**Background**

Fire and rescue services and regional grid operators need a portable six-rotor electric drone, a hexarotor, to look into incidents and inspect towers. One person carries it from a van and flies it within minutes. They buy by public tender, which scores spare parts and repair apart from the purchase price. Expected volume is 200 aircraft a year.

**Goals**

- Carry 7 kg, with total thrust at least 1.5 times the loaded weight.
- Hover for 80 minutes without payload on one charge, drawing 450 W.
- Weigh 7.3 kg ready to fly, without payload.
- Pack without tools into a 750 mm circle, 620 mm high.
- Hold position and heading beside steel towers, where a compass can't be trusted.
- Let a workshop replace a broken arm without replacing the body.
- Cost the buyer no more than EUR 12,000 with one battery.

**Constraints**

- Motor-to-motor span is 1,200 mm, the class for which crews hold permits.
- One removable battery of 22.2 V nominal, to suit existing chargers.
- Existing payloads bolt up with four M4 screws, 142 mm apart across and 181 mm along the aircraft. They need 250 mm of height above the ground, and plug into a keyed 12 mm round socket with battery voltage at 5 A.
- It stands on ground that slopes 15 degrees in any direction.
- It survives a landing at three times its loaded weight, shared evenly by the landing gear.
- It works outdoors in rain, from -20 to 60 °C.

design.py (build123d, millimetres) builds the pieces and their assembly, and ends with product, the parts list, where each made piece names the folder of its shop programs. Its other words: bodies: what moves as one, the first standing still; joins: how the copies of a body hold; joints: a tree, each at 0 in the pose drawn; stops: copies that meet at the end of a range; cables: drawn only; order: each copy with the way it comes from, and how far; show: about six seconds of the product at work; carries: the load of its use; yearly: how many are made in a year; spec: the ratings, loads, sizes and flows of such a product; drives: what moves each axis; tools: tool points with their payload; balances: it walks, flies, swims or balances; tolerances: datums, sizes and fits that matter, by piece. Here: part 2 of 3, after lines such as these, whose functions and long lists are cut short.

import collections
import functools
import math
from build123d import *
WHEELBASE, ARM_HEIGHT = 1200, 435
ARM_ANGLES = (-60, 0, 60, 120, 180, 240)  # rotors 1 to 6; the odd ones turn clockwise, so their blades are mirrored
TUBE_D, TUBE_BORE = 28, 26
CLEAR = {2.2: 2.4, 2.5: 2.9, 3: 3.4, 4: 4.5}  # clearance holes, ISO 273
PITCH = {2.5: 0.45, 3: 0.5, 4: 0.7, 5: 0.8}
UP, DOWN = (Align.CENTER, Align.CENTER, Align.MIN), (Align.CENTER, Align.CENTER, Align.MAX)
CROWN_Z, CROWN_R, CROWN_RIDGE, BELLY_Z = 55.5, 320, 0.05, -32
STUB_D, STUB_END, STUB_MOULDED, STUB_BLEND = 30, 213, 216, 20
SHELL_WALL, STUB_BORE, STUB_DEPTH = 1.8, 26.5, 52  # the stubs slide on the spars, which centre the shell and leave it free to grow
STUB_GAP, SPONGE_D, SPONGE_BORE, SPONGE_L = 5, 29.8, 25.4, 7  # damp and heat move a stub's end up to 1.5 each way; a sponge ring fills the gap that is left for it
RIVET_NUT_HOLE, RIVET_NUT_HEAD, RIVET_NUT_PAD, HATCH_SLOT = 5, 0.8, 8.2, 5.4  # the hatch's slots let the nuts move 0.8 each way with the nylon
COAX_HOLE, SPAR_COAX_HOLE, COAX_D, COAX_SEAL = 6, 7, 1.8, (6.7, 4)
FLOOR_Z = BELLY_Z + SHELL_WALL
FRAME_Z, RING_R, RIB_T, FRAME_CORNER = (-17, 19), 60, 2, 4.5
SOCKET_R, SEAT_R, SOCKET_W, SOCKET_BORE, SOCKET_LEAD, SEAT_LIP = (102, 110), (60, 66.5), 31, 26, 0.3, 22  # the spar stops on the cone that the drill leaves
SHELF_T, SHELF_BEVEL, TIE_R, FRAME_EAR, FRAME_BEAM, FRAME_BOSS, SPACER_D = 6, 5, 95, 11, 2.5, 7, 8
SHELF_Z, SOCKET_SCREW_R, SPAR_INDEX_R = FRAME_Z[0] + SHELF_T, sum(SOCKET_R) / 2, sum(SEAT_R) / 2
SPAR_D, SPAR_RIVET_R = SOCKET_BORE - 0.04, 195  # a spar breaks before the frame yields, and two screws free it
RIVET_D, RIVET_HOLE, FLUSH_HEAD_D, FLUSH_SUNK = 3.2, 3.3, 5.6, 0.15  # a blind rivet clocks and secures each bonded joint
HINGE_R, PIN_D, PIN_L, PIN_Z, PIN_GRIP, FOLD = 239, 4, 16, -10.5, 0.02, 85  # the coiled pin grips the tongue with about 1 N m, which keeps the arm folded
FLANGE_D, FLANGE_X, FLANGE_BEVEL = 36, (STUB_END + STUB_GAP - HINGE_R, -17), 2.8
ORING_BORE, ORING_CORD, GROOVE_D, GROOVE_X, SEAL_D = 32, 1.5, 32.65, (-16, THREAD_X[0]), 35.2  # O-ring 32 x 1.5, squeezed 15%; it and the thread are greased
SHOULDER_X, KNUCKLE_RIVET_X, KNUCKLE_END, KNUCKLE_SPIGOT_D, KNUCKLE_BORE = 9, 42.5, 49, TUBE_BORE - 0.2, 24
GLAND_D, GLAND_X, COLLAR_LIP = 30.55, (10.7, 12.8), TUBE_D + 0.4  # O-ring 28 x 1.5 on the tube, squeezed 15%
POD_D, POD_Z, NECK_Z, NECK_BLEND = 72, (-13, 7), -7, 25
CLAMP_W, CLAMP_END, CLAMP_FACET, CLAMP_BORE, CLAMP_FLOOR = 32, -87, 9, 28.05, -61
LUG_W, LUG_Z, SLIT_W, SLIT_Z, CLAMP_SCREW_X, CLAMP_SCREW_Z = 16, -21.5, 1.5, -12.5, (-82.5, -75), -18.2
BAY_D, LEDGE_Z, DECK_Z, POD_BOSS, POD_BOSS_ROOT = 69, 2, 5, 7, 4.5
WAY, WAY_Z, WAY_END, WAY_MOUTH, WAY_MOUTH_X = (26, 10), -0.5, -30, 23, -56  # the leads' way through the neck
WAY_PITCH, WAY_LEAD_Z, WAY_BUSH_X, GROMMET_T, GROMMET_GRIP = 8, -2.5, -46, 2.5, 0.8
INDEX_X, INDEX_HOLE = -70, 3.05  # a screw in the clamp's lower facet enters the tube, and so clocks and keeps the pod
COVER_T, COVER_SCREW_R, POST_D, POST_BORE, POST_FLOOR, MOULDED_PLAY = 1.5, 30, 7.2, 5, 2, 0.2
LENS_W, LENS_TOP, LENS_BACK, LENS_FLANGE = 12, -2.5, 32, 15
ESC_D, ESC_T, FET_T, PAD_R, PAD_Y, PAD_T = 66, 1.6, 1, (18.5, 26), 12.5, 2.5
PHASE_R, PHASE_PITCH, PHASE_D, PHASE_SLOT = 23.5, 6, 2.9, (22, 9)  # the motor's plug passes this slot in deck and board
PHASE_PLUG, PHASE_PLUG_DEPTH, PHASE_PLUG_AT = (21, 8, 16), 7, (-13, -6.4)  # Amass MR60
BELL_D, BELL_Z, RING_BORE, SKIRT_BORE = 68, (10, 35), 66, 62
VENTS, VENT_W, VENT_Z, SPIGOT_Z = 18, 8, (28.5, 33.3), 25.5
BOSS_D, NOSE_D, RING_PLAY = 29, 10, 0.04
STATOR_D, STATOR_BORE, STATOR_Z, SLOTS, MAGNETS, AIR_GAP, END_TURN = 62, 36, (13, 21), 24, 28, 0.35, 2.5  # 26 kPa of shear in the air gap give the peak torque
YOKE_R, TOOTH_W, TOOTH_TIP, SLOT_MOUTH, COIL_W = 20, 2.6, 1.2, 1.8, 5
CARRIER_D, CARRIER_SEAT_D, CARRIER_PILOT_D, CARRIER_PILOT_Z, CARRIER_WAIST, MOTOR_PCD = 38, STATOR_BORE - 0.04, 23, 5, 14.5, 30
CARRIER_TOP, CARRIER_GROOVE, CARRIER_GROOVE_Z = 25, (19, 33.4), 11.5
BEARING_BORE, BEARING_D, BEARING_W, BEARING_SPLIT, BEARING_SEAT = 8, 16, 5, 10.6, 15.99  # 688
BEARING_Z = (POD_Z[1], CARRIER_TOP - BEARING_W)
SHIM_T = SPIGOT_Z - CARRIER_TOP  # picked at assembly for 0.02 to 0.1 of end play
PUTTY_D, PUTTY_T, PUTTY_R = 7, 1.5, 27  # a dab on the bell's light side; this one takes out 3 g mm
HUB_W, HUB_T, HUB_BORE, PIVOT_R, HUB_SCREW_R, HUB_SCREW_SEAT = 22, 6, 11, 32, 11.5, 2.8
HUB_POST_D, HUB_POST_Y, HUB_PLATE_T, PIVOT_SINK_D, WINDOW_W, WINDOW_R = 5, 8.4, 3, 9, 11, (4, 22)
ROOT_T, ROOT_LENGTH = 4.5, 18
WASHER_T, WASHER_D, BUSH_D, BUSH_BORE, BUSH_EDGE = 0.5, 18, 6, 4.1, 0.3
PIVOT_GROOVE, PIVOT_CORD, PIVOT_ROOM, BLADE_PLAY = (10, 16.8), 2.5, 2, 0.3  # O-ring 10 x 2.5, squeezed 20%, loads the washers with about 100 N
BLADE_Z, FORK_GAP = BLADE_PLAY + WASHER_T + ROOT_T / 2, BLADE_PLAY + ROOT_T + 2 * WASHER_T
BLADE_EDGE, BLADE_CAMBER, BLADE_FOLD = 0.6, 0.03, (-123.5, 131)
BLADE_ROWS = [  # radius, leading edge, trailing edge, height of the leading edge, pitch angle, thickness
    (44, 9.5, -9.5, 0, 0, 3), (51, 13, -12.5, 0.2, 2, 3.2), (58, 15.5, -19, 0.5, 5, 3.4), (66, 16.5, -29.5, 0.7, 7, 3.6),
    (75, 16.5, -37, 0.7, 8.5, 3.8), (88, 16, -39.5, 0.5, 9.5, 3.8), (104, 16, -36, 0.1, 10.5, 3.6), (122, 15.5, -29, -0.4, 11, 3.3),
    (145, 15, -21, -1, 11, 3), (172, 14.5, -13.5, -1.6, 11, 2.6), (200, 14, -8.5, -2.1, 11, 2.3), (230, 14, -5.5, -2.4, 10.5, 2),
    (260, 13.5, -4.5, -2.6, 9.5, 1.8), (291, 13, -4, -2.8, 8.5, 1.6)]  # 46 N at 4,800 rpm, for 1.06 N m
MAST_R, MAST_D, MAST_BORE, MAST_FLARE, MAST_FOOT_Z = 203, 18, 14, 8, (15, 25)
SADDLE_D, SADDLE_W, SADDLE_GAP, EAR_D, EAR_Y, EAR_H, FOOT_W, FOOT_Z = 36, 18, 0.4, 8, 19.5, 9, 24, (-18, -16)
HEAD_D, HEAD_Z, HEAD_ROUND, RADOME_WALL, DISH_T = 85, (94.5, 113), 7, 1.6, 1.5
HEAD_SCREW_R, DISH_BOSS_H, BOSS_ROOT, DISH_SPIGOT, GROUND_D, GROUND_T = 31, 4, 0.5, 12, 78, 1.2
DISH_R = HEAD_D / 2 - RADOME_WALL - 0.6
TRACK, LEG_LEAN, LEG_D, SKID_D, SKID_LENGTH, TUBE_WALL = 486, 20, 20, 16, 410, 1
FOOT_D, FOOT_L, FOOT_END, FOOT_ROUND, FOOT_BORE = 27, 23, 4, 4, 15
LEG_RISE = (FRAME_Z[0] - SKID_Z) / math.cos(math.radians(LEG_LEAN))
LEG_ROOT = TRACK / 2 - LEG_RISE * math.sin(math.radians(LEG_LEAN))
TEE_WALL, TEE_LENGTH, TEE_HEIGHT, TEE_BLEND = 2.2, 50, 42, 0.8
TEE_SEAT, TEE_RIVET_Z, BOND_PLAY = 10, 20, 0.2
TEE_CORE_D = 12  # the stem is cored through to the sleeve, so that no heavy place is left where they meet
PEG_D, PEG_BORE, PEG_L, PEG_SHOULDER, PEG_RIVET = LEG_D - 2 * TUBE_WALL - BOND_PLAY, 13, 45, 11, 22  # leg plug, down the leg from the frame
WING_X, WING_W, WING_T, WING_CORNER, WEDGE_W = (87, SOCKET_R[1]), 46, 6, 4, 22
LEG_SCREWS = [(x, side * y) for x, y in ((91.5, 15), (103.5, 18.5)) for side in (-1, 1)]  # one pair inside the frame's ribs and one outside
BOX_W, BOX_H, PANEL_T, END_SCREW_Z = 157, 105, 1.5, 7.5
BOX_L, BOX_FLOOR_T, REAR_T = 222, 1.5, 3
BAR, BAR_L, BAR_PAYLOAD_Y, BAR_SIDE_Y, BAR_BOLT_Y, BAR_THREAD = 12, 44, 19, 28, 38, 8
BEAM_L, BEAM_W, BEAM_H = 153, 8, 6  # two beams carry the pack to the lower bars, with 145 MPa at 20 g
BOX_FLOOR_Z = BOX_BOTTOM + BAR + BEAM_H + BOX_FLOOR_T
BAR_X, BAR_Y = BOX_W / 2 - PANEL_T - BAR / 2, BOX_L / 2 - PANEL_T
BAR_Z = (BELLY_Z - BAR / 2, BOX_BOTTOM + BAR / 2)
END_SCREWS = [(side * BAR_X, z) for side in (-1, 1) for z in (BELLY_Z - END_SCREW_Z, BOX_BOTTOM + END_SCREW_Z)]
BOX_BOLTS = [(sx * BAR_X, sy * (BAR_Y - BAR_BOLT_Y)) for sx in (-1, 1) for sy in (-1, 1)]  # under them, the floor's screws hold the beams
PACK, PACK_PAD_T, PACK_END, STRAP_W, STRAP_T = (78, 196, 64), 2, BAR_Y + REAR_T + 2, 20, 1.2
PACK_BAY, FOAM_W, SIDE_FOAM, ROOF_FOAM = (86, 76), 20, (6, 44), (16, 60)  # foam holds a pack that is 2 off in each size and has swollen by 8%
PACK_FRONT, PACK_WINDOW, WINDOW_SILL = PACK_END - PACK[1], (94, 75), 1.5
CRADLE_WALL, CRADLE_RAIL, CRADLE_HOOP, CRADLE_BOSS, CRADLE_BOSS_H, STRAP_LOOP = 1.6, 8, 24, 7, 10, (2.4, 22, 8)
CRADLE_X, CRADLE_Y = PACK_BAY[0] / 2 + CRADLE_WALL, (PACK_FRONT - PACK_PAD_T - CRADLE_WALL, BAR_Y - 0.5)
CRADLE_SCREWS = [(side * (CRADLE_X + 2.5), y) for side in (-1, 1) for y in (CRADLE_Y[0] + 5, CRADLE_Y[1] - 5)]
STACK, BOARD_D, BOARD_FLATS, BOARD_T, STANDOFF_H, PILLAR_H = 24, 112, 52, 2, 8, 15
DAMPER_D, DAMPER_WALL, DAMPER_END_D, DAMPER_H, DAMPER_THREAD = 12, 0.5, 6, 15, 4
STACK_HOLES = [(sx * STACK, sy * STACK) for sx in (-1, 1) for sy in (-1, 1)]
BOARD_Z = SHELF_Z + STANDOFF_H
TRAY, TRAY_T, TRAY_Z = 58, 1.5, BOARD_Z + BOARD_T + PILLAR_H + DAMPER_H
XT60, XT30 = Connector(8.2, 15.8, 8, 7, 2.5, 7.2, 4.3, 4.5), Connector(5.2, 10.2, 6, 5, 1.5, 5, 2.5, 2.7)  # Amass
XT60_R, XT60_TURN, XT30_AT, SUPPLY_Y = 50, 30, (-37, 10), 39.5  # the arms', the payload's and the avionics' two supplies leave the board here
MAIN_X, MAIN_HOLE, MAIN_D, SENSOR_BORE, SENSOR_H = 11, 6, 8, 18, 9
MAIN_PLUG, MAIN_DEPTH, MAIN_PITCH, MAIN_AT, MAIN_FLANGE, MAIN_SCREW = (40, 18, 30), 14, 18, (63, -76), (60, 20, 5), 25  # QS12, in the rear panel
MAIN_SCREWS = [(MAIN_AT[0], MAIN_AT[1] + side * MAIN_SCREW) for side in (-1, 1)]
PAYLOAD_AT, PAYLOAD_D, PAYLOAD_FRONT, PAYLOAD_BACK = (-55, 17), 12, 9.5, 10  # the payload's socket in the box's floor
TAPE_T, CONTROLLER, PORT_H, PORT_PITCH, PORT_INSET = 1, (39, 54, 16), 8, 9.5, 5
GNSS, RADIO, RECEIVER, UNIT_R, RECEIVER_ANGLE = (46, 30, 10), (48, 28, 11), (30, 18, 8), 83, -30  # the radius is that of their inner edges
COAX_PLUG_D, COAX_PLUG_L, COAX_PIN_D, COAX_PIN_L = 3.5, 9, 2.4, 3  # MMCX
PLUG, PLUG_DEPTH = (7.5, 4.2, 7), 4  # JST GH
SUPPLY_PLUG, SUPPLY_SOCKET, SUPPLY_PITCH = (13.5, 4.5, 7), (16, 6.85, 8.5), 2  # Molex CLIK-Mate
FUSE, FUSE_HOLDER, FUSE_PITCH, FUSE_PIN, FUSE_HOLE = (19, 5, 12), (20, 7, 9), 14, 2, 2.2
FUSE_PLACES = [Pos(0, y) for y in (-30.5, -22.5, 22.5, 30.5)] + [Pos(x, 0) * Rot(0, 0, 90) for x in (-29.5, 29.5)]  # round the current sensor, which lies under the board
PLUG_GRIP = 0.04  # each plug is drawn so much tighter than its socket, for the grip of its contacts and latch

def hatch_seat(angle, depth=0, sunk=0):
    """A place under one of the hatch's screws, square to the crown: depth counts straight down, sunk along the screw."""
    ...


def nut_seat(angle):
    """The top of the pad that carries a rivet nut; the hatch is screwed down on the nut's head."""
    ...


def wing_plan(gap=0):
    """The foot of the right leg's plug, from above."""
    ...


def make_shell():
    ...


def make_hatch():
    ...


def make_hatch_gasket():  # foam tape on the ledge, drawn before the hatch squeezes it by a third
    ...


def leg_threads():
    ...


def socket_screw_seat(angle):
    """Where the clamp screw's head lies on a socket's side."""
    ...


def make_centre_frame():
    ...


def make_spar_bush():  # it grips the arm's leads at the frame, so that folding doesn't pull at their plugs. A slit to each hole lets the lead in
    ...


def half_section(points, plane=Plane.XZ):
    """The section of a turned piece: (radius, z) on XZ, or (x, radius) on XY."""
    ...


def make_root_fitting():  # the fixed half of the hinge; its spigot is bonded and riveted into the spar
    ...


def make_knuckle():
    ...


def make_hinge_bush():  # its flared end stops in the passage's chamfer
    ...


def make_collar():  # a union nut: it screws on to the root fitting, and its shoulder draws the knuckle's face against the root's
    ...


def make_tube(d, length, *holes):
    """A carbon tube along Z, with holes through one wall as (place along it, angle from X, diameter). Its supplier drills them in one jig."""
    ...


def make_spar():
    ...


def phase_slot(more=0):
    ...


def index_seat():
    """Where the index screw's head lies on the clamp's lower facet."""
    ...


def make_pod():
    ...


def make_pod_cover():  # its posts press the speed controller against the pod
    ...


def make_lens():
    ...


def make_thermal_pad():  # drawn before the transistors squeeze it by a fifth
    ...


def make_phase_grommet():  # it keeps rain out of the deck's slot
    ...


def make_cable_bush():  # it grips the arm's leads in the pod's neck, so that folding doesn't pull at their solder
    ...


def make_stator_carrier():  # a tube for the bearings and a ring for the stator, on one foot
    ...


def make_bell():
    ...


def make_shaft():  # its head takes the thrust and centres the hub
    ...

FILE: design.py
def make_stator_stack():
    with BuildPart() as stack:
        with BuildSketch(Plane.XY.offset(STATOR_Z[0])):
            Circle(STATOR_D / 2)
            Circle(STATOR_D / 2 - TOOTH_TIP, mode=Mode.SUBTRACT)
            with PolarLocations(STATOR_D / 2, SLOTS, 180 / SLOTS):
                Rectangle(3 * TOOTH_TIP, SLOT_MOUTH, mode=Mode.SUBTRACT)
            Circle(YOKE_R)
            with PolarLocations(0, SLOTS):
                Rectangle((STATOR_D - TOOTH_TIP) / 2, TOOTH_W, align=(Align.MIN, Align.CENTER))
            Circle(STATOR_BORE / 2, mode=Mode.SUBTRACT)
        extrude(amount=STATOR_Z[1] - STATOR_Z[0])
    return stack.part


def make_stator_windings():
    high, middle = STATOR_Z[1] - STATOR_Z[0], sum(STATOR_Z) / 2
    with BuildPart() as coil:
        with BuildSketch(Plane.YZ.offset(YOKE_R + 0.2)):
            with Locations((0, middle)):
                SlotOverall(high + 2 * END_TURN, COIL_W, rotation=90)
                Rectangle(TOOTH_W, high, mode=Mode.SUBTRACT)
        extrude(amount=STATOR_D / 2 - TOOTH_TIP - YOKE_R - 0.4)
    with BuildPart() as windings:
        with PolarLocations(0, SLOTS):
            add(coil.part)
        add(make_ring(2 * PHASE_R + 3, 2 * PHASE_R - 3, 1.5).translate((0, 0, STATOR_Z[0] - END_TURN - 0.5)))  # the links between the coils
    return windings.part


def make_magnet_ring():
    with BuildPart() as ring:
        with BuildSketch(Plane.XY.offset(STATOR_Z[0])):  # magnets
            Circle(RING_BORE / 2)
            Circle(STATOR_D / 2 + AIR_GAP, mode=Mode.SUBTRACT)
            with PolarLocations(RING_BORE / 2, MAGNETS):
                Rectangle(6, 1.2, mode=Mode.SUBTRACT)
        extrude(amount=STATOR_Z[1] - STATOR_Z[0])
        add(make_ring(BELL_D, RING_BORE, VENT_Z[0] - BELL_Z[0]).translate((0, 0, BELL_Z[0])))
    return ring.part


def make_putty():  # its place and size differ from bell to bell
    with BuildPart() as putty:
        Cylinder(PUTTY_D / 2, PUTTY_T, align=DOWN)
        fillet(putty.edges().sort_by(Axis.Z)[0], PUTTY_T * 2 / 3)
    return putty.part


# ======================================================================================== propeller

def make_hub():
    with BuildPart() as hub:
        with BuildSketch():
            SlotCenterToCenter(2 * PIVOT_R, HUB_W)
        extrude(amount=HUB_T)
        with Locations((0, -HUB_POST_Y), (0, HUB_POST_Y)):
            Cylinder(HUB_POST_D / 2, HUB_T + FORK_GAP, align=UP)
        with Locations((0, 0, HUB_T)):
            Hole(HUB_BORE / 2)
            with Locations((-PIVOT_R, 0), (PIVOT_R, 0)):
                Hole(4 / 2)
            with Locations([(side * PIVOT_R, 0, BLADE_PLAY - PIVOT_ROOM) for side in (-1, 1)]):
                add(make_ring(*PIVOT_GROOVE[::-1], PIVOT_ROOM), mode=Mode.SUBTRACT)
            with Locations((-HUB_SCREW_R, 0), (HUB_SCREW_R, 0)):
                CounterBoreHole(CLEAR[3] / 2, 3, HUB_T - HUB_SCREW_SEAT)
    return hub.part


def make_hub_plate():
    with BuildPart() as plate:
        with BuildSketch():
            SlotCenterToCenter(2 * PIVOT_R, HUB_W)
            with Locations([(side * sum(WINDOW_R) / 2, 0) for side in (-1, 1)]):
                SlotOverall(WINDOW_R[1] - WINDOW_R[0], WINDOW_W, mode=Mode.SUBTRACT)  # a key reaches the hub's screws through these
        extrude(amount=HUB_PLATE_T)
        with Locations((-PIVOT_R, 0, HUB_PLATE_T), (PIVOT_R, 0, HUB_PLATE_T)):
            CounterSinkHole(CLEAR[4] / 2, PIVOT_SINK_D / 2, counter_sink_angle=90)
    return plate.part


def make_pivot_bush():  # the screw clamps it, and the blade turns on it
    with BuildPart() as bush:
        Cylinder(BUSH_D / 2, FORK_GAP, align=UP)
        chamfer(bush.edges().filter_by(GeomType.CIRCLE), BUSH_EDGE)
        Hole(BUSH_BORE / 2)
    return bush.part


def blade_line(row, side):
    """Points along the chord of one row: its upper face (side 1), its mean line (0) or its lower face (-1)."""
    radius, lead, trail, height, pitch, thick = row
    chord, points = lead - trail, []
    for u in (0, 0.03, 0.1, 0.25, 0.5, 0.75, 1):
        mean = height - u * chord * math.tan(math.radians(pitch)) + 4 * BLADE_CAMBER * min(pitch / 10, 1) * chord * u * (1 - u)
        half = BLADE_EDGE / 2 + (thick - BLADE_EDGE) * 1.3 * math.sqrt(u) * (1 - u)
        points.append((radius - PIVOT_R, lead - u * chord, mean + side * half))
    return points


def chord_curve(points):
    return Edge.make_spline([Vector(p) for p in points], parameters=[0, 0.12, 0.25, 0.42, 0.64, 0.83, 1])


def make_blade_ccw():
    sections = []
    for row in BLADE_ROWS:
        upper, lower = blade_line(row, 1), blade_line(row, -1)
        sections.append(Wire([chord_curve(upper), Edge.make_line(upper[-1], lower[-1]), chord_curve(lower), Edge.make_line(lower[0], upper[0])]))
    with BuildPart() as blade:
        with BuildSketch():
            with Locations((ROOT_LENGTH / 2, 0)):
                SlotCenterToCenter(ROOT_LENGTH, HUB_W)
        extrude(amount=ROOT_T / 2, both=True)
        add(Solid.make_loft(sections))
        Cylinder((BUSH_D + 0.2) / 2, 2 * ROOT_T, mode=Mode.SUBTRACT)
    return blade.part


def make_blade_cw():  # the mirror image, for the three rotors that turn clockwise and cancel the others' torque
    with BuildPart() as blade:
        add(make_blade_ccw().mirror(Plane.XZ))
    return blade.part


# ======================================================================================== antennas

def make_mast():
    with BuildPart() as mast:
        Cylinder(MAST_D / 2, HEAD_Z[0] - MAST_FLARE, align=UP)
        Cylinder(SADDLE_D / 2, SADDLE_W + 2, rotation=(0, 90, 0))
        with Locations((0, 0, MAST_FOOT_Z[0])):  # the mast swells into its saddle
            Cone(SADDLE_W / 2 + 0.9, MAST_D / 2, MAST_FOOT_Z[1] - MAST_FOOT_Z[0], align=UP)
        with Locations((0, -EAR_Y), (0, EAR_Y)):
            Cylinder(EAR_D / 2, EAR_H, align=UP)
            Cylinder(2.3 / 2, EAR_H - 1, align=UP, mode=Mode.SUBTRACT)  # pilot holes
        split(bisect_by=Plane.XY.offset(SADDLE_GAP))
        Cylinder(STUB_D / 2, 2 * SADDLE_W, rotation=(0, 90, 0), mode=Mode.SUBTRACT)
        Cylinder(MAST_BORE / 2, HEAD_Z[1], align=UP, mode=Mode.SUBTRACT)
    return mast.part


def funnel(depth, radius, top):
    """Half the section of the antenna's base, solid, at that depth inside its spigot, flare and dish."""
    spigot, neck, flare = MAST_BORE / 2 - 0.1 - depth, depth - MAST_FLARE, MAST_D / 2 + MAST_FLARE
    waist = (flare - math.sqrt((MAST_FLARE + depth) ** 2 - depth ** 2), neck)
    with BuildSketch(Plane.XZ) as section:
        with BuildLine():
            Polyline(waist, (spigot, neck), (spigot - 0.12, -MAST_FLARE - DISH_SPIGOT), (0, -MAST_FLARE - DISH_SPIGOT), (0, top), (radius, top), (radius, depth), (flare, depth))
            RadiusArc(waist, (flare, depth), MAST_FLARE + depth)
        make_face()
    return section.sketch


def make_antenna_base():  # its spigot is glued into the mast
    with BuildPart() as base:
        revolve(funnel(0, DISH_R, DISH_T), Axis.Z)
        revolve(funnel(DISH_T, 2 * DISH_R, DISH_BOSS_H), Axis.Z, mode=Mode.SUBTRACT)
        with PolarLocations(HEAD_SCREW_R, 3, 90):
            Cone(4.1, 4, DISH_BOSS_H, align=UP)
            fillet(base.edges(Select.NEW).filter_by_position(Axis.Z, DISH_T - 0.1, DISH_T + 0.1), BOSS_ROOT)
            Cylinder(2.5, 2, align=UP, mode=Mode.SUBTRACT)
            Cylinder(CLEAR[2.2] / 2 + 0.1, DISH_BOSS_H, align=UP, mode=Mode.SUBTRACT)
    return base.part


def make_mast_clamp():
    with BuildPart() as clamp:
        Cylinder(SADDLE_D / 2 - 0.2, SADDLE_W + 2, rotation=(0, 90, 0))
        with BuildSketch(Plane.XY.offset(FOOT_Z[0])):
            RectangleRounded(FOOT_W, 2 * EAR_Y + EAR_D + 1, 4)
        extrude(amount=FOOT_Z[1] - FOOT_Z[0])
        with Locations((0, -EAR_Y, FOOT_Z[0]), (0, EAR_Y, FOOT_Z[0])):
            Cylinder(EAR_D / 2, -FOOT_Z[0], align=UP)
            Cylinder(3, -FOOT_Z[0] - 6, align=UP, mode=Mode.SUBTRACT)
            Cylinder(CLEAR[3] / 2, -FOOT_Z[0], align=UP, mode=Mode.SUBTRACT)
        split(bisect_by=Plane.XY.offset(-SADDLE_GAP), keep=Keep.BOTTOM)
        Cylinder(STUB_D / 2, 2 * SADDLE_W, rotation=(0, 90, 0), mode=Mode.SUBTRACT)
    return clamp.part


def make_radome():
    r, high, seat = HEAD_D / 2, HEAD_Z[1] - HEAD_Z[0], DISH_BOSS_H + GROUND_T
    with BuildPart() as radome:
        Cone(r, r - 0.35, high, align=UP)
        fillet(radome.edges().sort_by(Axis.Z)[-1], HEAD_ROUND)
        with BuildPart(mode=Mode.SUBTRACT) as room:
            Cone(r - RADOME_WALL, r - RADOME_WALL - 0.3, high - RADOME_WALL, align=UP)
            fillet(room.edges().sort_by(Axis.Z)[-1], HEAD_ROUND - RADOME_WALL)
        with Locations((0, 0, seat)):
            with PolarLocations(HEAD_SCREW_R, 3, 90):  # screw bosses
                Cone(2.2, 2.35, high - seat - 1, align=UP)
                fillet(radome.edges(Select.NEW).group_by(Axis.Z)[-1], BOSS_ROOT)
                Cone(0.92, 0.8, high - seat - RADOME_WALL, align=UP, mode=Mode.SUBTRACT)
    return radome.part


# ======================================================================================== landing gear

def leg_plug_outside():
    peg, end = PEG_D / 2, -PEG_SHOULDER - PEG_L
    return [(peg - 0.5, end), (peg, end + 1.5), (peg, -PEG_SHOULDER)]


def make_leg_plug():  # Z runs up the leg. The tube is bonded over its peg, and four screws from outside hold it under the frame
    foot = Rot(0, LEG_LEAN, 0) * Pos(-LEG_ROOT, 0, 0)
    with BuildPart() as plug:
        extrude(foot * wing_plan(), amount=-2 * PEG_SHOULDER)
        split(bisect_by=Plane.XY.offset(-PEG_SHOULDER))
        with Locations([foot * Pos(LEG_ROOT, side * (WEDGE_W + WING_W) / 2, -WING_T) for side in (-1, 1)]):
            Box(WING_W, WING_W, WING_W, align=DOWN, mode=Mode.SUBTRACT)
        revolve(half_section([(0, -PEG_SHOULDER - PEG_L), *leg_plug_outside(), (0, -PEG_SHOULDER)]), Axis.Z)
        Cylinder(PEG_BORE / 2, 3 * PEG_L, mode=Mode.SUBTRACT)
        with Locations([foot * Pos(x, y) for x, y in LEG_SCREWS]):
            Hole(CLEAR[4] / 2, WING_T)
        with Locations(Plane.YZ * Pos(0, -PEG_RIVET)):
            Cylinder(RIVET_HOLE / 2, PEG_D, align=DOWN, mode=Mode.SUBTRACT)
    return plug.part


def tee_casting():
    sleeve, socket = SKID_D / 2 + TEE_WALL, LEG_D / 2 + TEE_WALL
    with BuildPart() as casting:
        Cylinder(sleeve, TEE_LENGTH, rotation=(90, 0, 0))
        chamfer(casting.edges().filter_by(GeomType.CIRCLE), 0.6)
        revolve(half_section([(0, 0), (sleeve - 0.5, 0), (socket, TEE_SEAT / 2), (socket, TEE_HEIGHT - 0.6), (socket - 0.6, TEE_HEIGHT), (0, TEE_HEIGHT)]), Axis.Z)
        fillet([edge for edge in casting.edges() if edge.geom_type == GeomType.BSPLINE], TEE_BLEND)
    return casting.part


def tee_rivets():
    """The seats of the leg's rivet, on the inner side, and of the skid's, underneath."""
    return [Pos(-LEG_D / 2 - TEE_WALL, 0, TEE_RIVET_Z) * Rot(0, -90, 0), Pos(0, 0, -SKID_D / 2 - TEE_WALL) * Rot(180, 0, 0)]


def make_tee():  # the leg (Z) and the skid (Y) are bonded and riveted into it
    with BuildPart() as tee:
        add(tee_casting())
        with Locations(Plane.XZ.offset(TEE_LENGTH / 2)):
            CounterSinkHole((SKID_D + BOND_PLAY) / 2, (SKID_D + BOND_PLAY) / 2 + SOCKET_LEAD, TEE_LENGTH, 90)
        with Locations((0, 0, TEE_HEIGHT)):
            CounterSinkHole((LEG_D + BOND_PLAY) / 2, (LEG_D + BOND_PLAY) / 2 + SOCKET_LEAD, TEE_HEIGHT - TEE_SEAT, 90)
            Hole(TEE_CORE_D / 2, TEE_HEIGHT)
        with Locations(tee_rivets()):
            Hole(RIVET_HOLE / 2, 2 * TEE_WALL)
    return tee.part


def make_skid_pad():
    with BuildPart() as pad:
        Cylinder(FOOT_D / 2, FOOT_L, align=DOWN)
        fillet(pad.edges().filter_by(GeomType.CIRCLE), FOOT_ROUND)
        with Locations((0, 0, -FOOT_END)):
            Cylinder(FOOT_BORE / 2, FOOT_L, align=DOWN, mode=Mode.SUBTRACT)  # stretched over the skid
    return pad.part


# ======================================================================================== battery box

def end_outline():
    """A front or rear panel, as seen from the nose."""
    with BuildSketch() as outline:
        with Locations((0, BELLY_Z)):
            Rectangle(BOX_W, BOX_H, align=(Align.CENTER, Align.MAX))
        with Locations(END_SCREWS):
            Circle(CLEAR[3] / 2, mode=Mode.SUBTRACT)
    return outline.sketch


def make_box_front():
    with BuildPart() as panel:
        extrude(end_outline(), amount=PANEL_T)
    return panel.part


def make_box_rear():
    with BuildPart() as panel:
        with BuildSketch():
            add(end_outline())
            with Locations((0, BOX_FLOOR_Z - WINDOW_SILL + PACK_WINDOW[1] / 2)):
                RectangleRounded(*PACK_WINDOW, 3, mode=Mode.SUBTRACT)
            with Locations(MAIN_AT):
                SlotOverall(MAIN_PLUG[0] + 0.6, MAIN_PLUG[1] + 0.6, rotation=90, mode=Mode.SUBTRACT)
            with Locations(MAIN_SCREWS):
                Circle(CLEAR[3] / 2, mode=Mode.SUBTRACT)
        extrude(amount=REAR_T)
    return panel.part


def make_box_side():
    with BuildPart() as panel:
        with BuildSketch():
            Rectangle(2 * BAR_Y, BOX_H, align=(Align.CENTER, Align.MAX))
            with Locations([(side * (BAR_Y - BAR_SIDE_Y), z - BELLY_Z) for side in (-1, 1) for z in BAR_Z]):
                Circle(CLEAR[3] / 2, mode=Mode.SUBTRACT)
        extrude(amount=PANEL_T)
    return panel.part


def make_box_floor():
    with BuildPart() as panel:
        with BuildSketch():
            Rectangle(BOX_W - 2 * PANEL_T - 0.4, 2 * BAR_Y - 0.4)
            with Locations(BOX_BOLTS):
                Circle(CLEAR[4] / 2, mode=Mode.SUBTRACT)
            with Locations(CRADLE_SCREWS):
                Circle(CLEAR[3] / 2, mode=Mode.SUBTRACT)
            with Locations(PAYLOAD_AT):
                Circle(PAYLOAD_D / 2 + 0.1, mode=Mode.SUBTRACT)
        extrude(amount=BOX_FLOOR_T)
    return panel.part


def make_floor_beam():
    with BuildPart() as beam:
        Box(BEAM_L, BEAM_W, BEAM_H, align=UP)
        with GridLocations(2 * BAR_X, 0, 2, 1):
            Hole(CLEAR[4] / 2)
    return beam.part


def make_corner_bar():  # its upper face lies level with the panels' edges; the lower bars are turned over
    with BuildPart() as bar:
        Box(BAR, BAR_L, BAR, align=(Align.CENTER, Align.MIN, Align.CENTER))
        with Locations(Plane.XZ * Pos(0, BAR / 2 - END_SCREW_Z)):
            Cylinder(3 / 2, BAR_THREAD, align=DOWN, mode=Mode.SUBTRACT)
            Cylinder(2.5 / 2, BAR_THREAD + 3, align=DOWN, mode=Mode.SUBTRACT)
        with Locations((0, BAR_SIDE_Y, 0)):
            Cylinder(3 / 2, BAR, rotation=(0, 90, 0), mode=Mode.SUBTRACT)
        with Locations((0, BAR_PAYLOAD_Y, 0), (0, BAR_BOLT_Y, 0)):
            Cylinder(4 / 2, BAR, mode=Mode.SUBTRACT)
    return bar.part


def make_cradle():  # two rails lead the pack from a hoop at the mouth into a pocket at the front
    high, length, middle = PACK_BAY[1] + CRADLE_WALL, CRADLE_Y[1] - CRADLE_Y[0], sum(CRADLE_Y) / 2
    gap, wide, long = STRAP_LOOP
    with BuildPart() as cradle:
        with Locations((0, middle)):
            Box(2 * CRADLE_X, length, high, align=UP)
        fillet(cradle.edges().filter_by(Axis.Y).group_by(Axis.Z)[-1], 4 + CRADLE_WALL)
        offset(amount=-CRADLE_WALL, openings=[cradle.faces().sort_by(Axis.Z)[0], cradle.faces().sort_by(Axis.Y)[-1]])
        with BuildSketch(Plane.YZ):
            with Locations((middle, CRADLE_RAIL + high / 2)):
                RectangleRounded(length - 2 * CRADLE_HOOP, high, 6)
        extrude(amount=PACK[0], both=True, mode=Mode.SUBTRACT)
        for y in (CRADLE_Y[0] + CRADLE_HOOP, CRADLE_Y[1]):  # lead-ins under the hoops' roofs
            chamfer(cradle.edges().filter_by(Axis.X).sort_by_distance((0, y, high - CRADLE_WALL))[0], CRADLE_WALL / 2)
        with Locations(CRADLE_SCREWS):
            Cylinder(CRADLE_BOSS / 2, CRADLE_BOSS_H, align=UP)
            Cylinder(2.3 / 2, CRADLE_BOSS_H, align=UP, mode=Mode.SUBTRACT)
        for x, y in CRADLE_SCREWS:  # loops that carry the strap
            with Locations(Pos(math.copysign(CRADLE_X, x), y, PACK[2] / 2) * Rot(0, math.copysign(90, x), 0)):
                Box(wide + 2 * CRADLE_WALL, long, gap + CRADLE_WALL, align=UP)
                Box(wide, long, gap, align=UP, mode=Mode.SUBTRACT)
    return cradle.part


def make_foam(thick, long):  # drawn before the pack squeezes it; its rear edge is skived, so that the pack slides under it
    with BuildPart() as foam:
        Box(long, FOAM_W, thick, align=(Align.CENTER, Align.MIN, Align.MAX))
        chamfer(foam.edges().filter_by(Axis.X).group_by(Axis.Z)[0].sort_by(Axis.Y)[-1], thick * 2 / 3)
    return foam.part


def make_battery_pad():  # the pack's end stop
    with BuildPart() as pad:
        with BuildSketch():
            RectangleRounded(PACK[0] - 8, PACK[2] - 8, 5)
        extrude(amount=PACK_PAD_T)
    return pad.part


# ======================================================================================== electrics

def board_sockets():
    """The power sockets on the board with their places: one for each arm, and the payload's."""
    return [(XT60, Rot(0, 0, angle + XT60_TURN) * Pos(XT60_R, 0)) for angle in ARM_ANGLES] + [(XT30, Pos(*XT30_AT) * Rot(0, 0, 180))]


def socket_pins(kind, place):
    """Minus, then plus."""
    return [(place * Pos(0, side * kind.pitch / 2)).position for side in (-1, 1)]

def board_outline():
    """A flat faces each spar, and leaves room for its bush."""
    with BuildSketch() as outline:
        Circle(BOARD_D / 2)
        RegularPolygon(BOARD_FLATS, 6, major_radius=False, rotation=30, mode=Mode.INTERSECT)
    return outline.sketch


def make_distribution_board():
    with BuildPart() as board:
        with BuildSketch():
            add(board_outline())
            with Locations(STACK_HOLES):
                Circle(3.2 / 2, mode=Mode.SUBTRACT)
            for kind, place in board_sockets():
                with Locations(socket_pins(kind, place)):
                    Circle(kind.hole / 2, mode=Mode.SUBTRACT)
            with GridLocations(2 * MAIN_X, 0, 2, 1):
                Circle(MAIN_HOLE / 2, mode=Mode.SUBTRACT)
            with Locations([(place * Pos(side * FUSE_PITCH / 2, 0)).position for place in FUSE_PLACES for side in (-1, 1)]):
                Circle(FUSE_HOLE / 2, mode=Mode.SUBTRACT)
        extrude(amount=BOARD_T)
    return board.part


def make_avionics_tray():
    with BuildPart() as tray:
        with BuildSketch():
            RectangleRounded(TRAY, TRAY, 5)
            with Locations(STACK_HOLES):
                Circle(CLEAR[3] / 2, mode=Mode.SUBTRACT)
        extrude(amount=TRAY_T)
    return tray.part


def keyed_outline(kind, shrink=0):
    with BuildSketch() as outline:
        Rectangle(kind.thick - shrink, kind.wide - shrink)
        chamfer(outline.vertices().group_by(Axis.Y)[0], kind.key - 0.3 * shrink)  # the key, on the minus side
    return outline.sketch


def make_power_socket(kind):
    with BuildPart() as socket:
        extrude(keyed_outline(kind), amount=kind.high)
        extrude(keyed_outline(kind, kind.thick / 4), amount=kind.high + kind.nose)
        with GridLocations(0, kind.pitch, 1, 2):
            Cylinder(kind.pin / 2, BOARD_T + 1.5, align=DOWN)
    return socket.part


def make_power_plug(kind):
    with BuildPart() as plug:
        extrude(keyed_outline(kind), amount=kind.nose + kind.high)
        extrude(keyed_outline(kind, kind.thick / 4 + PLUG_GRIP), amount=kind.nose, mode=Mode.SUBTRACT)
    return plug.part


def grooved_outline(wide, thick):
    """A plug's nose, keyed by a groove to one side of its middle."""
    with BuildSketch() as outline:
        SlotOverall(wide, thick)
        with Locations((wide / 8, thick / 2)):
            Rectangle(2, 2, mode=Mode.SUBTRACT)
    return outline.sketch


def make_main_socket():  # its flange lies behind the panel, at z = 0
    wide, thick, long = MAIN_PLUG
    with BuildPart() as socket:
        with BuildSketch(Plane.XY.offset(-long)):
            SlotOverall(wide, thick)
        extrude(amount=long + REAR_T)
        with BuildSketch():
            RectangleRounded(*MAIN_FLANGE[:2], 4)
            with GridLocations(2 * MAIN_SCREW, 0, 2, 1):
                Circle(3 / 2, mode=Mode.SUBTRACT)
        extrude(amount=-MAIN_FLANGE[2])
        extrude(Plane.XY.offset(REAR_T) * grooved_outline(wide - 3, thick - 3), amount=-MAIN_DEPTH, mode=Mode.SUBTRACT)
    return socket.part


def make_main_plug():
    wide, thick, long = MAIN_PLUG
    with BuildPart() as plug:
        with BuildSketch():
            SlotOverall(wide, thick)
        extrude(amount=long)
        extrude(grooved_outline(wide - 3 + PLUG_GRIP, thick - 3 + PLUG_GRIP), amount=-MAIN_DEPTH)
    return plug.part


def make_phase_plug():
    wide, thick, long = PHASE_PLUG
    with BuildPart() as plug:
        extrude(Plane.XY.offset(-PHASE_PLUG_DEPTH) * grooved_outline(wide + PLUG_GRIP, thick + PLUG_GRIP), amount=long)
    return plug.part


def make_payload_socket():  # its flange lies on the floor, at z = 0
    with BuildPart() as socket:
        with Locations((0, 0, -PAYLOAD_FRONT)):
            Cylinder(PAYLOAD_D / 2, PAYLOAD_FRONT + PAYLOAD_BACK, align=UP)
            add(make_ring(PAYLOAD_D - 2.4, PAYLOAD_D - 4.4, 7), mode=Mode.SUBTRACT)
            with Locations((0, PAYLOAD_D / 2 - 2.4)):
                Box(2, 1.6, 7, align=UP, mode=Mode.SUBTRACT)  # the keyway
            with PolarLocations(2.2, 4, 45):
                Cylinder(0.55, 7, align=UP, mode=Mode.SUBTRACT)
        Cylinder(PAYLOAD_D / 2 + 1.5, 2, align=UP)
    return socket.part


def make_payload_nut():
    with BuildPart() as nut:
        with BuildSketch():
            RegularPolygon(PAYLOAD_D / 2 + 1, 6, major_radius=False)
            Circle(PAYLOAD_D / 2, mode=Mode.SUBTRACT)
        extrude(amount=-2)
    return nut.part


def make_battery():
    with BuildPart() as pack:
        Box(*PACK, align=(Align.CENTER, Align.MAX, Align.MIN))
        fillet(pack.edges().filter_by(Axis.Y), 4)
        with BuildSketch(Plane.XY.offset(8)):  # the handle by which it is drawn out
            RectangleRounded(56, 40, 8)
            RectangleRounded(50, 34, 5, mode=Mode.SUBTRACT)
        extrude(amount=8)
    return pack.part


def make_battery_strap():
    length = PACK_END - CRADLE_Y[0]
    with BuildPart() as strap:
        with BuildSketch():
            with Locations((0, PACK_END - length / 2)):
                RectangleRounded(2 * (CRADLE_X + STRAP_T), length + 2 * STRAP_T, 0.1 + STRAP_T)
                RectangleRounded(2 * CRADLE_X, length, 0.1, mode=Mode.SUBTRACT)
        extrude(amount=STRAP_W / 2, both=True)
    return strap.part


def port(x, y, z, way):
    """A socket's mouth on a unit; Z points out of it."""
    return Plane((x, y, z), x_dir=(0, 1, 0) if way[0] else (1, 0, 0), z_dir=way).location


PHASE_PORT = port(PHASE_PLUG_AT[0], 0, PHASE_PLUG_AT[1], (1, 0, 0))
ESC_POWER, ESC_SIGNAL = (-15, 14.5), -30  # where the arm's leads are soldered on


def make_speed_controller():
    """A round board with its top at z = 0: transistors above; capacitors, controller, terminals, the motor's socket and the light below."""
    wide, thick, _ = PHASE_PLUG
    with BuildPart() as esc:
        with BuildSketch():
            Circle(ESC_D / 2)
            add(phase_slot(), mode=Mode.SUBTRACT)
            with Locations((ESC_D / 2, 0)):
                Rectangle(2, ESC_D, mode=Mode.SUBTRACT)
            with PolarLocations(COVER_SCREW_R, 4, 45):
                Circle(2.7 / 2, mode=Mode.SUBTRACT)
        extrude(amount=-ESC_T)
        with Locations([Rot(0, 0, side * angle) * Pos(sum(PAD_R) / 2, 0) for side in (-1, 1) for angle in range(50, 131, 16)]):
            Box(6, 5, FET_T, align=UP)
        with Locations((0, 0, -ESC_T)):
            with Locations((2, -22, -3.8), (2, 22, -3.8)):
                Cylinder(4, 20, rotation=(0, 90, 0))
            with Locations((12, 0)):
                Box(9, 9, 1.4, align=DOWN)
            with Locations((ESC_POWER[0], -ESC_POWER[1]), ESC_POWER, (ESC_SIGNAL, 0)):
                Box(3, 4.5, 5.5, align=(Align.MIN, Align.CENTER, Align.MAX))
            with Locations((LENS_BACK - 2, 0)):
                Box(3, 6, 7, align=DOWN)
        with Locations(PHASE_PORT):
            Box(wide + 1.6, thick + 1.6, PHASE_PLUG_DEPTH + 2, align=DOWN)
        extrude(PHASE_PORT * grooved_outline(wide, thick), amount=-PHASE_PLUG_DEPTH, mode=Mode.SUBTRACT)
    return esc.part


def make_arm_fuse():  # a blade fuse, plugged into its holder
    with BuildPart() as fuse:
        Box(*FUSE_HOLDER, align=UP)
        with Locations((0, 0, FUSE_HOLDER[2])):
            Box(*FUSE, align=UP)
        with GridLocations(FUSE_PITCH, 0, 2, 1):
            Cylinder(FUSE_PIN / 2, BOARD_T + 1.5, align=DOWN)
    return fuse.part


def make_current_sensor():
    with BuildPart() as sensor:
        with BuildSketch():
            Circle(13)
            Rectangle(12, 18, align=(Align.CENTER, Align.MIN))
            Circle(SENSOR_BORE / 2, mode=Mode.SUBTRACT)
        extrude(amount=-SENSOR_H)
    return sensor.part


# The flight controller's sockets: rotors 1 to 6, then radio, control receiver, satellite receiver, current sensor and payload; and at each end a supply
CONTROLLER_PORTS = [port(side * CONTROLLER[0] / 2, side * k * PORT_PITCH, PORT_H, (side, 0, 0)) for side in (1, -1) for k in (-2, 0, 2)]
CONTROLLER_PORTS += [port(x, y, PORT_H, way) for x, y, way in (
    (-11, -CONTROLLER[1] / 2, (0, -1, 0)), (CONTROLLER[0] / 2, -PORT_PITCH, (1, 0, 0)), (11, CONTROLLER[1] / 2, (0, 1, 0)),
    (CONTROLLER[0] / 2, PORT_PITCH, (1, 0, 0)), (-CONTROLLER[0] / 2, PORT_PITCH, (-1, 0, 0)))]
SUPPLY_PORTS = [Rot(0, 0, turn) * port(2, -CONTROLLER[1] / 2, PORT_H, (0, -1, 0)) for turn in (0, 180)]
COAX_PORTS = [port(side * 9, PORT_INSET - GNSS[1] / 2, GNSS[2], (0, 0, 1)) for side in (1, -1)]


def top_port(size):
    return port(0, PORT_INSET - size[1] / 2, size[2], (0, 0, 1))


def make_unit(size, ports, supply_ports=(), coax_ports=()):
    """A boxed electronic unit with its sockets."""
    with BuildPart() as unit:
        with BuildSketch():
            RectangleRounded(size[0], size[1], 3)
        extrude(amount=size[2])
        chamfer(unit.faces().sort_by(Axis.Z)[-1].edges(), 1)
        for plug, place in [(PLUG, place) for place in ports] + [(SUPPLY_PLUG, place) for place in supply_ports]:
            with Locations(place):
                Box(plug[0], plug[1], PLUG_DEPTH, align=DOWN, mode=Mode.SUBTRACT)
        for place in coax_ports:
            with Locations(place):
                Hole(COAX_PIN_D / 2, COAX_PIN_L)
    return unit.part


def make_coax_plug():  # it passes the holes in stub, spar and root fitting
    with BuildPart() as plug:
        Cylinder(COAX_PLUG_D / 2, COAX_PLUG_L, align=UP)
        Cylinder((COAX_PIN_D + PLUG_GRIP) / 2, COAX_PIN_L, align=DOWN)
    return plug.part


def make_supply_socket():
    with BuildPart() as socket:
        Box(*SUPPLY_SOCKET, align=UP)
        with Locations((0, 0, SUPPLY_SOCKET[2])):
            Box(SUPPLY_PLUG[0], SUPPLY_PLUG[1], PLUG_DEPTH, align=DOWN, mode=Mode.SUBTRACT)
    return socket.part


def make_latching_plug(wide, thick, long):
    with BuildPart() as plug:
        with Locations((0, 0, -PLUG_DEPTH)):
            Box(wide + PLUG_GRIP, thick + PLUG_GRIP, long, align=UP)
        with Locations((0, thick / 2, 0.5)):
            Box(3, 1.6, 2.5, align=UP)  # its latch
    return plug.part


def make_patch_antenna():
    with BuildPart() as antenna:
        Cylinder(GROUND_D / 2, GROUND_T, align=UP)
        with PolarLocations(HEAD_SCREW_R, 3, 90):
            Hole(CLEAR[2.2] / 2)
        Box(40, 40, GROUND_T + 5, align=UP)
        Box(30, 30, GROUND_T + 9, align=UP)
    return antenna.part


def make_tape(wide, long):
    with BuildPart() as tape:
        Box(wide, long, TAPE_T, align=UP)
    return tape.part


# ======================================================================================== standard parts

def make_ring(outside, bore, length):
    """A tube, washer or bearing ring."""
    with BuildPart() as ring:
        Cylinder(outside / 2, length, align=UP)
        Hole(bore / 2)
    return ring.part


def make_screw(d, length, head, socket):
    """A screw from its head's outline (radius, z), with a hexagon socket of that size."""
    top = head[-1][1]
    with BuildPart() as screw:
        revolve(half_section([(0, -length), (0.4 * d, -length), (d / 2, 0.1 * d - length), *head, (0, top)]), Axis.Z)
        with BuildSketch(Plane.XY.offset(top)):
            RegularPolygon(socket / 2, 6, major_radius=False)
        extrude(amount=-0.35 * d, mode=Mode.SUBTRACT)
    return screw.part


@functools.cache
def make_cap_screw(d, length):  # ISO 4762
    r, socket = {2.5: (2.25, 2), 3: (2.75, 2.5), 4: (3.5, 3)}[d]
    return make_screw(d, length, [(d / 2, 0), (r, 0), (r, 0.9 * d), (r - 0.1 * d, d)], socket)


@functools.cache
def make_button_screw(d, length):  # ISO 7380
    r, high = 0.95 * d, 0.55 * d
    return make_screw(d, length, [(d / 2, 0), (r, 0), (r, 0.15 * high), (0.91 * r, 0.4 * high), (0.42 * r, high)], {3: 2, 4: 2.5, 5: 3}[d])


def make_countersunk_screw(d, length):  # ISO 10642
    return make_screw(d, length, [(d / 2, -0.62 * d), (1.12 * d, 0)], 2.5)


def make_tapping_screw(d, length):  # ISO 7049
    r, head, high = d / 2, 0.95 * d, 0.83 * d
    with BuildPart() as screw:
        revolve(half_section([(0, -length), (0.2 * r, -length), (r, 0.8 * d - length), (r, 0), (head, 0), (head, 0.56 * high), (0.65 * head, high), (0, high)]), Axis.Z)
    return screw.part


def make_standoff(length):
    """M3, with a stud at one end and a hole tapped as deep at the other."""
    flats, stud, undercut = 5.5, 6, 0.75
    with BuildPart() as standoff:
        Cylinder(0.59 * flats, length, align=UP)
        chamfer(standoff.edges().filter_by(GeomType.CIRCLE), 0.08 * flats)
        with BuildSketch():
            RegularPolygon(flats / 2, 6, major_radius=False, rotation=30)
        extrude(amount=length, mode=Mode.INTERSECT)
        with Locations((0, 0, length)):
            Cylinder(3 / 2, stud, align=DOWN, mode=Mode.SUBTRACT)
        Cylinder(3 / 2 - 0.65 * PITCH[3], undercut, align=DOWN)
        with Locations((0, 0, -undercut)):
            Cylinder(3 / 2, stud - undercut, align=DOWN)
        chamfer(standoff.edges().group_by(Axis.Z)[0], 0.3)
    return standoff.part


def make_blind_rivet(length):  # ISO 15983; drawn before its tail is upset
    r = RIVET_D / 2
    with BuildPart() as rivet:
        revolve(half_section([(0, -length), (r, -length), (r, 0), (RIVET_D, 0), (RIVET_D, 0.4), (0.65 * RIVET_D, 0.9), (1, 1.1), (1, 0.3), (0, 0.3)]), Axis.Z)
    return rivet.part


def make_flush_rivet(length):  # ISO 15984; drawn before its tail is upset
    r, head = RIVET_D / 2, FLUSH_HEAD_D / 2
    with BuildPart() as rivet:
        revolve(half_section([(0, -length), (r, -length), (r, (r - head) * math.tan(math.radians(30))), (head, 0), (1, 0), (1, -0.5), (0, -0.5)]), Axis.Z)
    return rivet.part


def make_damper():  # a thin hollow ball, about as soft sideways as upright
    with BuildPart() as damper:
        with Locations((0, 0, DAMPER_D / 2 + 0.2)):
            Sphere(DAMPER_D / 2)
            Sphere(DAMPER_D / 2 - DAMPER_WALL, mode=Mode.SUBTRACT)
            Cylinder(DAMPER_WALL, DAMPER_D + 1, rotation=(90, 0, 0), mode=Mode.SUBTRACT)
        Cylinder(DAMPER_END_D / 2, 2, align=UP)
        Cylinder(3 / 2, 5, align=DOWN)
        with Locations((0, 0, DAMPER_H)):
            Cylinder(DAMPER_END_D / 2, DAMPER_THREAD + 0.6, align=DOWN)
            Hole(3 / 2, DAMPER_THREAD)
    return damper.part


def make_coiled_pin():  # ISO 8748; its coils are drawn as one wall
    with BuildPart() as pin:
        Cylinder((PIN_D + PIN_GRIP) / 2, PIN_L, align=UP)
        chamfer(pin.edges().filter_by(GeomType.CIRCLE), 0.3)
        Hole(PIN_D / 4)
    return pin.part


def make_o_ring(bore, cord):
    with BuildPart() as ring:
        Torus((bore + cord) / 2, cord / 2)
    return ring.part


def make_rivet_nut():  # its closed end keeps rain out of the shell; drawn before its neck is folded
    with BuildPart() as nut:
        revolve(half_section([(1.6, RIVET_NUT_HEAD), (4, RIVET_NUT_HEAD), (4, 0), (2.45, 0), (2.45, -14), (0, -14), (0, -12), (1.5, -12), (1.5, -5.5), (1.6, -5.5)]), Axis.Z)
    return nut.part


# ======================================================================================== places

CENTRE = Pos(0, 0, ARM_HEIGHT)
ARMS = [CENTRE * Rot(0, 0, angle) for angle in ARM_ANGLES]
HINGES = [arm * Pos(HINGE_R, 0, 0) for arm in ARMS]
PODS = [arm * Pos(WHEELBASE / 2, 0, 0) for arm in ARMS]
HUBS = [pod * Pos(0, 0, BELL_Z[1]) * Rot(0, 0, 90) for pod in PODS]
PIVOTS = [hub * Rot(0, 0, turn) * Pos(PIVOT_R, 0, HUB_T) for hub in HUBS for turn in (0, 180)]
MASTS = [CENTRE * Pos(side * MAST_R, 0, 0) for side in (1, -1)]
LEGS = [CENTRE * Rot(0, 0, angle) * Pos(LEG_ROOT, 0, FRAME_Z[0]) * Rot(0, -LEG_LEAN, 0) for angle in (0, 180)]  # Z runs up the leg
TEES = [leg * Pos(0, 0, -LEG_RISE) for leg in LEGS]
BARS = [CENTRE * Pos(sx * BAR_X, sy * BAR_Y, z) * Rot(0, 0, 90 + 90 * sy) * Rot(0, turn, 0) for z, turn in zip(BAR_Z, (0, 180)) for sx in (-1, 1) for sy in (-1, 1)]
BOX_FLOOR = CENTRE * Pos(0, 0, BOX_FLOOR_Z)
MAIN = CENTRE * Plane((MAIN_AT[0], BAR_Y, MAIN_AT[1]), x_dir=(0, 0, 1), z_dir=(0, 1, 0)).location
BOARD_SOCKETS = [CENTRE * Pos(0, 0, BOARD_Z + BOARD_T) * place for _, place in board_sockets()]
CONTROLLER_AT = CENTRE * Pos(0, 0, TRAY_Z + TRAY_T + TAPE_T)
UNIT_SIZES = (RADIO, RECEIVER, GNSS)
UNITS = [CENTRE * Rot(0, 0, angle - 90) * Pos(0, UNIT_R + size[1] / 2, FLOOR_Z + TAPE_T) for angle, size in zip((-90, RECEIVER_ANGLE, 90), UNIT_SIZES)]
PLUGS = [CONTROLLER_AT * place for place in CONTROLLER_PORTS] + [unit * top_port(size) for unit, size in zip(UNITS, UNIT_SIZES)]
SUPPLY_SOCKETS = [CENTRE * Rot(0, 0, turn) * Pos(0, -SUPPLY_Y, BOARD_Z + BOARD_T) for turn in (0, 180)]
SUPPLY_PLUGS = [socket * Pos(0, 0, SUPPLY_SOCKET[2]) for socket in SUPPLY_SOCKETS] + [CONTROLLER_AT * place for place in SUPPLY_PORTS]
ALONG_X, FLIP = Rot(0, 90, 0), Rot(180, 0, 0)
SPAR_LENGTH = HINGE_R + FLANGE_X[0] - SEAT_R[0]
TUBE_LENGTH = WHEELBASE / 2 + CLAMP_FLOOR - HINGE_R - SHOULDER_X
LEG_LENGTH = LEG_RISE - PEG_SHOULDER - TEE_SEAT
SKID_TUBE = SKID_LENGTH - 2 * FOOT_END
ARM_TUBE_HOLES = [(KNUCKLE_RIVET_X - SHOULDER_X, 0, RIVET_HOLE), (TUBE_LENGTH + INDEX_X - CLAMP_FLOOR, 45, INDEX_HOLE)]
LEG_TUBE_HOLES = [(z - TEE_SEAT, 180, RIVET_HOLE) for z in (TEE_RIVET_Z, LEG_RISE - PEG_RIVET)]
LEG_RIVETS = [place for leg, tee in zip(LEGS, TEES) for place in (leg * Pos(-LEG_D / 2, 0, -PEG_RIVET) * Rot(0, -90, 0), *[tee * seat for seat in tee_rivets()])]


def ring_of(place, radius, count, start, z):
    return [place * Rot(0, 0, start + k * 360 / count) * Pos(radius, 0, z) for k in range(count)]


def copies(piece, places):
    return [place * piece for place in places]


if __name__ == "__main__":
    assembly = Compound(children=[
        CENTRE * make_shell(),  # Shell-1
        CENTRE * make_hatch(),  # Hatch-1
        CENTRE * make_hatch_gasket(),  # Hatch gasket-1
        *copies(make_rivet_nut(), [CENTRE * nut_seat(a) for a in ARM_ANGLES]),  # Rivet nut
        *copies(make_button_screw(3, 12), [CENTRE * hatch_seat(a) for a in ARM_ANGLES]),  # Hatch screw
        CENTRE * make_centre_frame(),  # Centre frame-1

        *copies(make_spar(), [a * Pos(SEAT_R[0], 0, 0) * ALONG_X for a in ARMS]),  # Spar tube
        *copies(make_cap_screw(3, 25), [CENTRE * socket_screw_seat(a) for a in ARM_ANGLES]),  # Spar clamp screw
        *copies(make_button_screw(3, 8), [a * Pos(SPAR_INDEX_R, 0, FRAME_Z[1]) for a in ARMS]),  # Spar index screw
        *copies(make_spar_bush(), [a * Plane.YZ.offset(RING_R - RIB_T).location for a in ARMS]),  # Spar bush
        *copies(make_ring(SPONGE_D, SPONGE_BORE, SPONGE_L), [a * Pos(STUB_END + (STUB_GAP - SPONGE_L) / 2, 0, 0) * ALONG_X for a in ARMS]),  # Stub seal
        *copies(make_root_fitting(), HINGES),  # Root fitting
        *copies(make_flush_rivet(6), [a * Pos(SPAR_RIVET_R, 0, FLUSH_SUNK - SPAR_D / 2) * FLIP for a in ARMS]),  # Spar rivet
        *copies(make_hinge_bush(), [h * Rot(0, 0, turn) for h in HINGES for turn in (180, 0)]),  # Hinge bush
        *copies(make_o_ring(ORING_BORE, ORING_CORD), [h * Pos(sum(GROOVE_X) / 2, 0, 0) * ALONG_X for h in HINGES]),  # Collar O-ring
        *copies(make_coiled_pin(), [h * Pos(0, PIN_L / 2, PIN_Z) * Rot(90, 0, 0) for h in HINGES]),  # Hinge pin
        *copies(make_knuckle(), HINGES),  # Knuckle
        *copies(make_collar(), HINGES),  # Collar
        *copies(make_o_ring(TUBE_D, ORING_CORD), [h * Pos(sum(GLAND_X) / 2, 0, 0) * ALONG_X for h in HINGES]),  # Tube O-ring
        *copies(make_tube(TUBE_D, TUBE_LENGTH, *ARM_TUBE_HOLES), [h * Pos(SHOULDER_X, 0, 0) * ALONG_X for h in HINGES]),  # Arm tube
        *copies(make_blind_rivet(6), [h * Pos(KNUCKLE_RIVET_X, 0, -TUBE_D / 2) * FLIP for h in HINGES]),  # Knuckle rivet

        *copies(make_pod(), PODS),  # Motor pod
        *copies(make_cap_screw(3, 16), [p * Pos(x, LUG_W / 2, CLAMP_SCREW_Z) * Rot(-90, 0, 0) for p in PODS for x in CLAMP_SCREW_X]),  # Pod clamp screw
        *copies(make_button_screw(3, 4), [p * index_seat() for p in PODS]),  # Index screw
        *copies(make_speed_controller(), [p * Pos(0, 0, LEDGE_Z) for p in PODS]),  # Speed controller
        *copies(make_thermal_pad(), [p * Pos(0, 0, LEDGE_Z + FET_T) * Rot(0, 0, turn) for p in PODS for turn in (0, 180)]),  # Thermal pad
        *copies(make_phase_grommet(), [p * Pos(0, 0, DECK_Z) for p in PODS]),  # Phase grommet
        *copies(make_cable_bush(), [p * Pos(0, 0, WAY_Z) * Plane.YZ.offset(WAY_BUSH_X).location for p in PODS]),  # Cable bush
        *copies(make_phase_plug(), [p * Pos(0, 0, LEDGE_Z) * PHASE_PORT for p in PODS]),  # Phase plug
        *copies(make_lens(), [p * Pos(0, 0, POD_Z[0] + COVER_T) for p in PODS]),  # Light lens
        *copies(make_pod_cover(), [p * Pos(0, 0, POD_Z[0]) for p in PODS]),  # Pod cover
        *copies(make_cap_screw(2.5, 8), [s * FLIP for p in PODS for s in ring_of(p, COVER_SCREW_R, 4, 45, LEDGE_Z - ESC_T - POST_FLOOR)]),  # Cover screw

        *copies(make_stator_carrier(), PODS),  # Stator carrier
        *copies(make_button_screw(3, 8), [s * FLIP for p in PODS for s in ring_of(p, MOTOR_PCD / 2, 4, 45, DECK_Z)]),  # Motor screw
        *copies(make_stator_stack(), PODS),  # Stator stack
        *copies(make_stator_windings(), PODS),  # Stator windings
        *copies(make_ring(BEARING_D, BEARING_SPLIT, BEARING_W), [p * Pos(0, 0, z) for p in PODS for z in BEARING_Z]),  # Bearing outer ring
        *copies(make_ring(BEARING_SPLIT, BEARING_BORE, BEARING_W), [p * Pos(0, 0, z) for p in PODS for z in BEARING_Z]),  # Bearing inner ring
        *copies(make_ring(NOSE_D, BEARING_BORE + 0.1, SHIM_T), [p * Pos(0, 0, CARRIER_TOP) for p in PODS]),  # Bearing shim
        *copies(make_shaft(), PODS),  # Rotor shaft
        *copies(make_ring(10, 5.3, 1), [p * Pos(0, 0, BEARING_Z[0] - 1) for p in PODS]),  # Shaft washer
        *copies(make_button_screw(5, 8), [p * Pos(0, 0, BEARING_Z[0] - 1) * FLIP for p in PODS]),  # Shaft screw
        *copies(make_bell(), PODS),  # Rotor bell
        *copies(make_magnet_ring(), PODS),  # Magnet ring
        *copies(make_putty(), [p * Pos(PUTTY_R, 0, VENT_Z[1]) for p in PODS]),  # Balancing putty

        *copies(make_hub(), HUBS),  # Propeller hub
        *copies(make_cap_screw(3, 8), [s for h in HUBS for s in ring_of(h, HUB_SCREW_R, 2, 0, HUB_SCREW_SEAT)]),  # Hub screw
        *copies(make_pivot_bush(), PIVOTS),  # Pivot bush
        *copies(make_o_ring(PIVOT_GROOVE[0], PIVOT_CORD), [p * Pos(0, 0, BLADE_PLAY - PIVOT_ROOM / 2) for p in PIVOTS]),  # Pivot O-ring
        *copies(make_ring(WASHER_D, BUSH_D + 0.2, WASHER_T), [p * Pos(0, 0, z) for p in PIVOTS for z in (BLADE_PLAY, FORK_GAP - WASHER_T)]),  # Friction washer
        *copies(make_blade_cw(), [p * Pos(0, 0, BLADE_Z) for k, p in enumerate(PIVOTS) if k % 4 < 2]),  # Propeller blade CW
        *copies(make_blade_ccw(), [p * Pos(0, 0, BLADE_Z) for k, p in enumerate(PIVOTS) if k % 4 > 1]),  # Propeller blade CCW
        *copies(make_hub_plate(), [h * Pos(0, 0, HUB_T + FORK_GAP) for h in HUBS]),  # Hub plate
        *copies(make_countersunk_screw(4, 14), [p * Pos(0, 0, FORK_GAP + HUB_PLATE_T) for p in PIVOTS]),  # Pivot screw

        *copies(make_ring(COAX_SEAL[0], COAX_D, COAX_SEAL[1]), [m * Pos(0, 0, STUB_BORE / 2) for m in MASTS]),  # Coax seal
        *copies(make_mast(), MASTS),  # Antenna mast
        *copies(make_mast_clamp(), MASTS),  # Mast clamp
        *copies(make_tapping_screw(2.9, 13), [s * FLIP for m in MASTS for s in ring_of(m, EAR_Y, 2, 90, -6)]),  # Mast screw
        *copies(make_antenna_base(), [m * Pos(0, 0, HEAD_Z[0]) for m in MASTS]),  # Antenna base
        *copies(make_patch_antenna(), [m * Pos(0, 0, HEAD_Z[0] + DISH_BOSS_H) for m in MASTS]),  # GNSS antenna
        *copies(make_radome(), [m * Pos(0, 0, HEAD_Z[0]) for m in MASTS]),  # Radome
        *copies(make_tapping_screw(2.2, 9.5), [s * FLIP for m in MASTS for s in ring_of(m, HEAD_SCREW_R, 3, 90, HEAD_Z[0] + 2)]),  # Radome screw

        *copies(make_leg_plug(), LEGS),  # Leg plug
        *copies(make_cap_screw(4, 12), [CENTRE * Pos(x, y, FRAME_Z[0] - WING_T) * FLIP for x, y in leg_threads()]),  # Leg screw
        *copies(make_tube(LEG_D, LEG_LENGTH, *LEG_TUBE_HOLES), [t * Pos(0, 0, TEE_SEAT) for t in TEES]),  # Leg tube
        *copies(make_tee(), TEES),  # Tee
        *copies(make_tube(SKID_D, SKID_TUBE, (SKID_TUBE / 2, -90, RIVET_HOLE)), [t * Pos(0, SKID_TUBE / 2, 0) * Rot(90, 0, 0) for t in TEES]),  # Skid tube
        *copies(make_blind_rivet(8), LEG_RIVETS),  # Leg rivet
        *copies(make_skid_pad(), [t * Rot(turn, 0, 0) * Pos(0, 0, SKID_LENGTH / 2) for t in TEES for turn in (90, -90)]),  # Skid pad

        *copies(make_corner_bar(), BARS),  # Corner bar
        *copies(make_ring(SPACER_D, 4.3, FRAME_Z[0] - BELLY_Z), [CENTRE * Pos(x, y, BELLY_Z) for x, y in BOX_BOLTS]),  # Box spacer
        *copies(make_button_screw(4, 30), [CENTRE * Pos(x, y, SHELF_Z) for x, y in BOX_BOLTS]),  # Box bolt
        *copies(make_box_side(), [CENTRE * Rot(0, 0, a) * Pos(0, PANEL_T - BOX_W / 2, BELLY_Z) * Rot(90, 0, 0) for a in (-90, 90)]),  # Box side
        CENTRE * Pos(0, -BAR_Y, 0) * Rot(90, 0, 0) * make_box_front(),  # Box front-1
        CENTRE * Pos(0, BAR_Y + REAR_T, 0) * Rot(90, 0, 0) * make_box_rear(),  # Box rear-1
        BOX_FLOOR * Pos(0, 0, -BOX_FLOOR_T) * make_box_floor(),  # Box floor-1
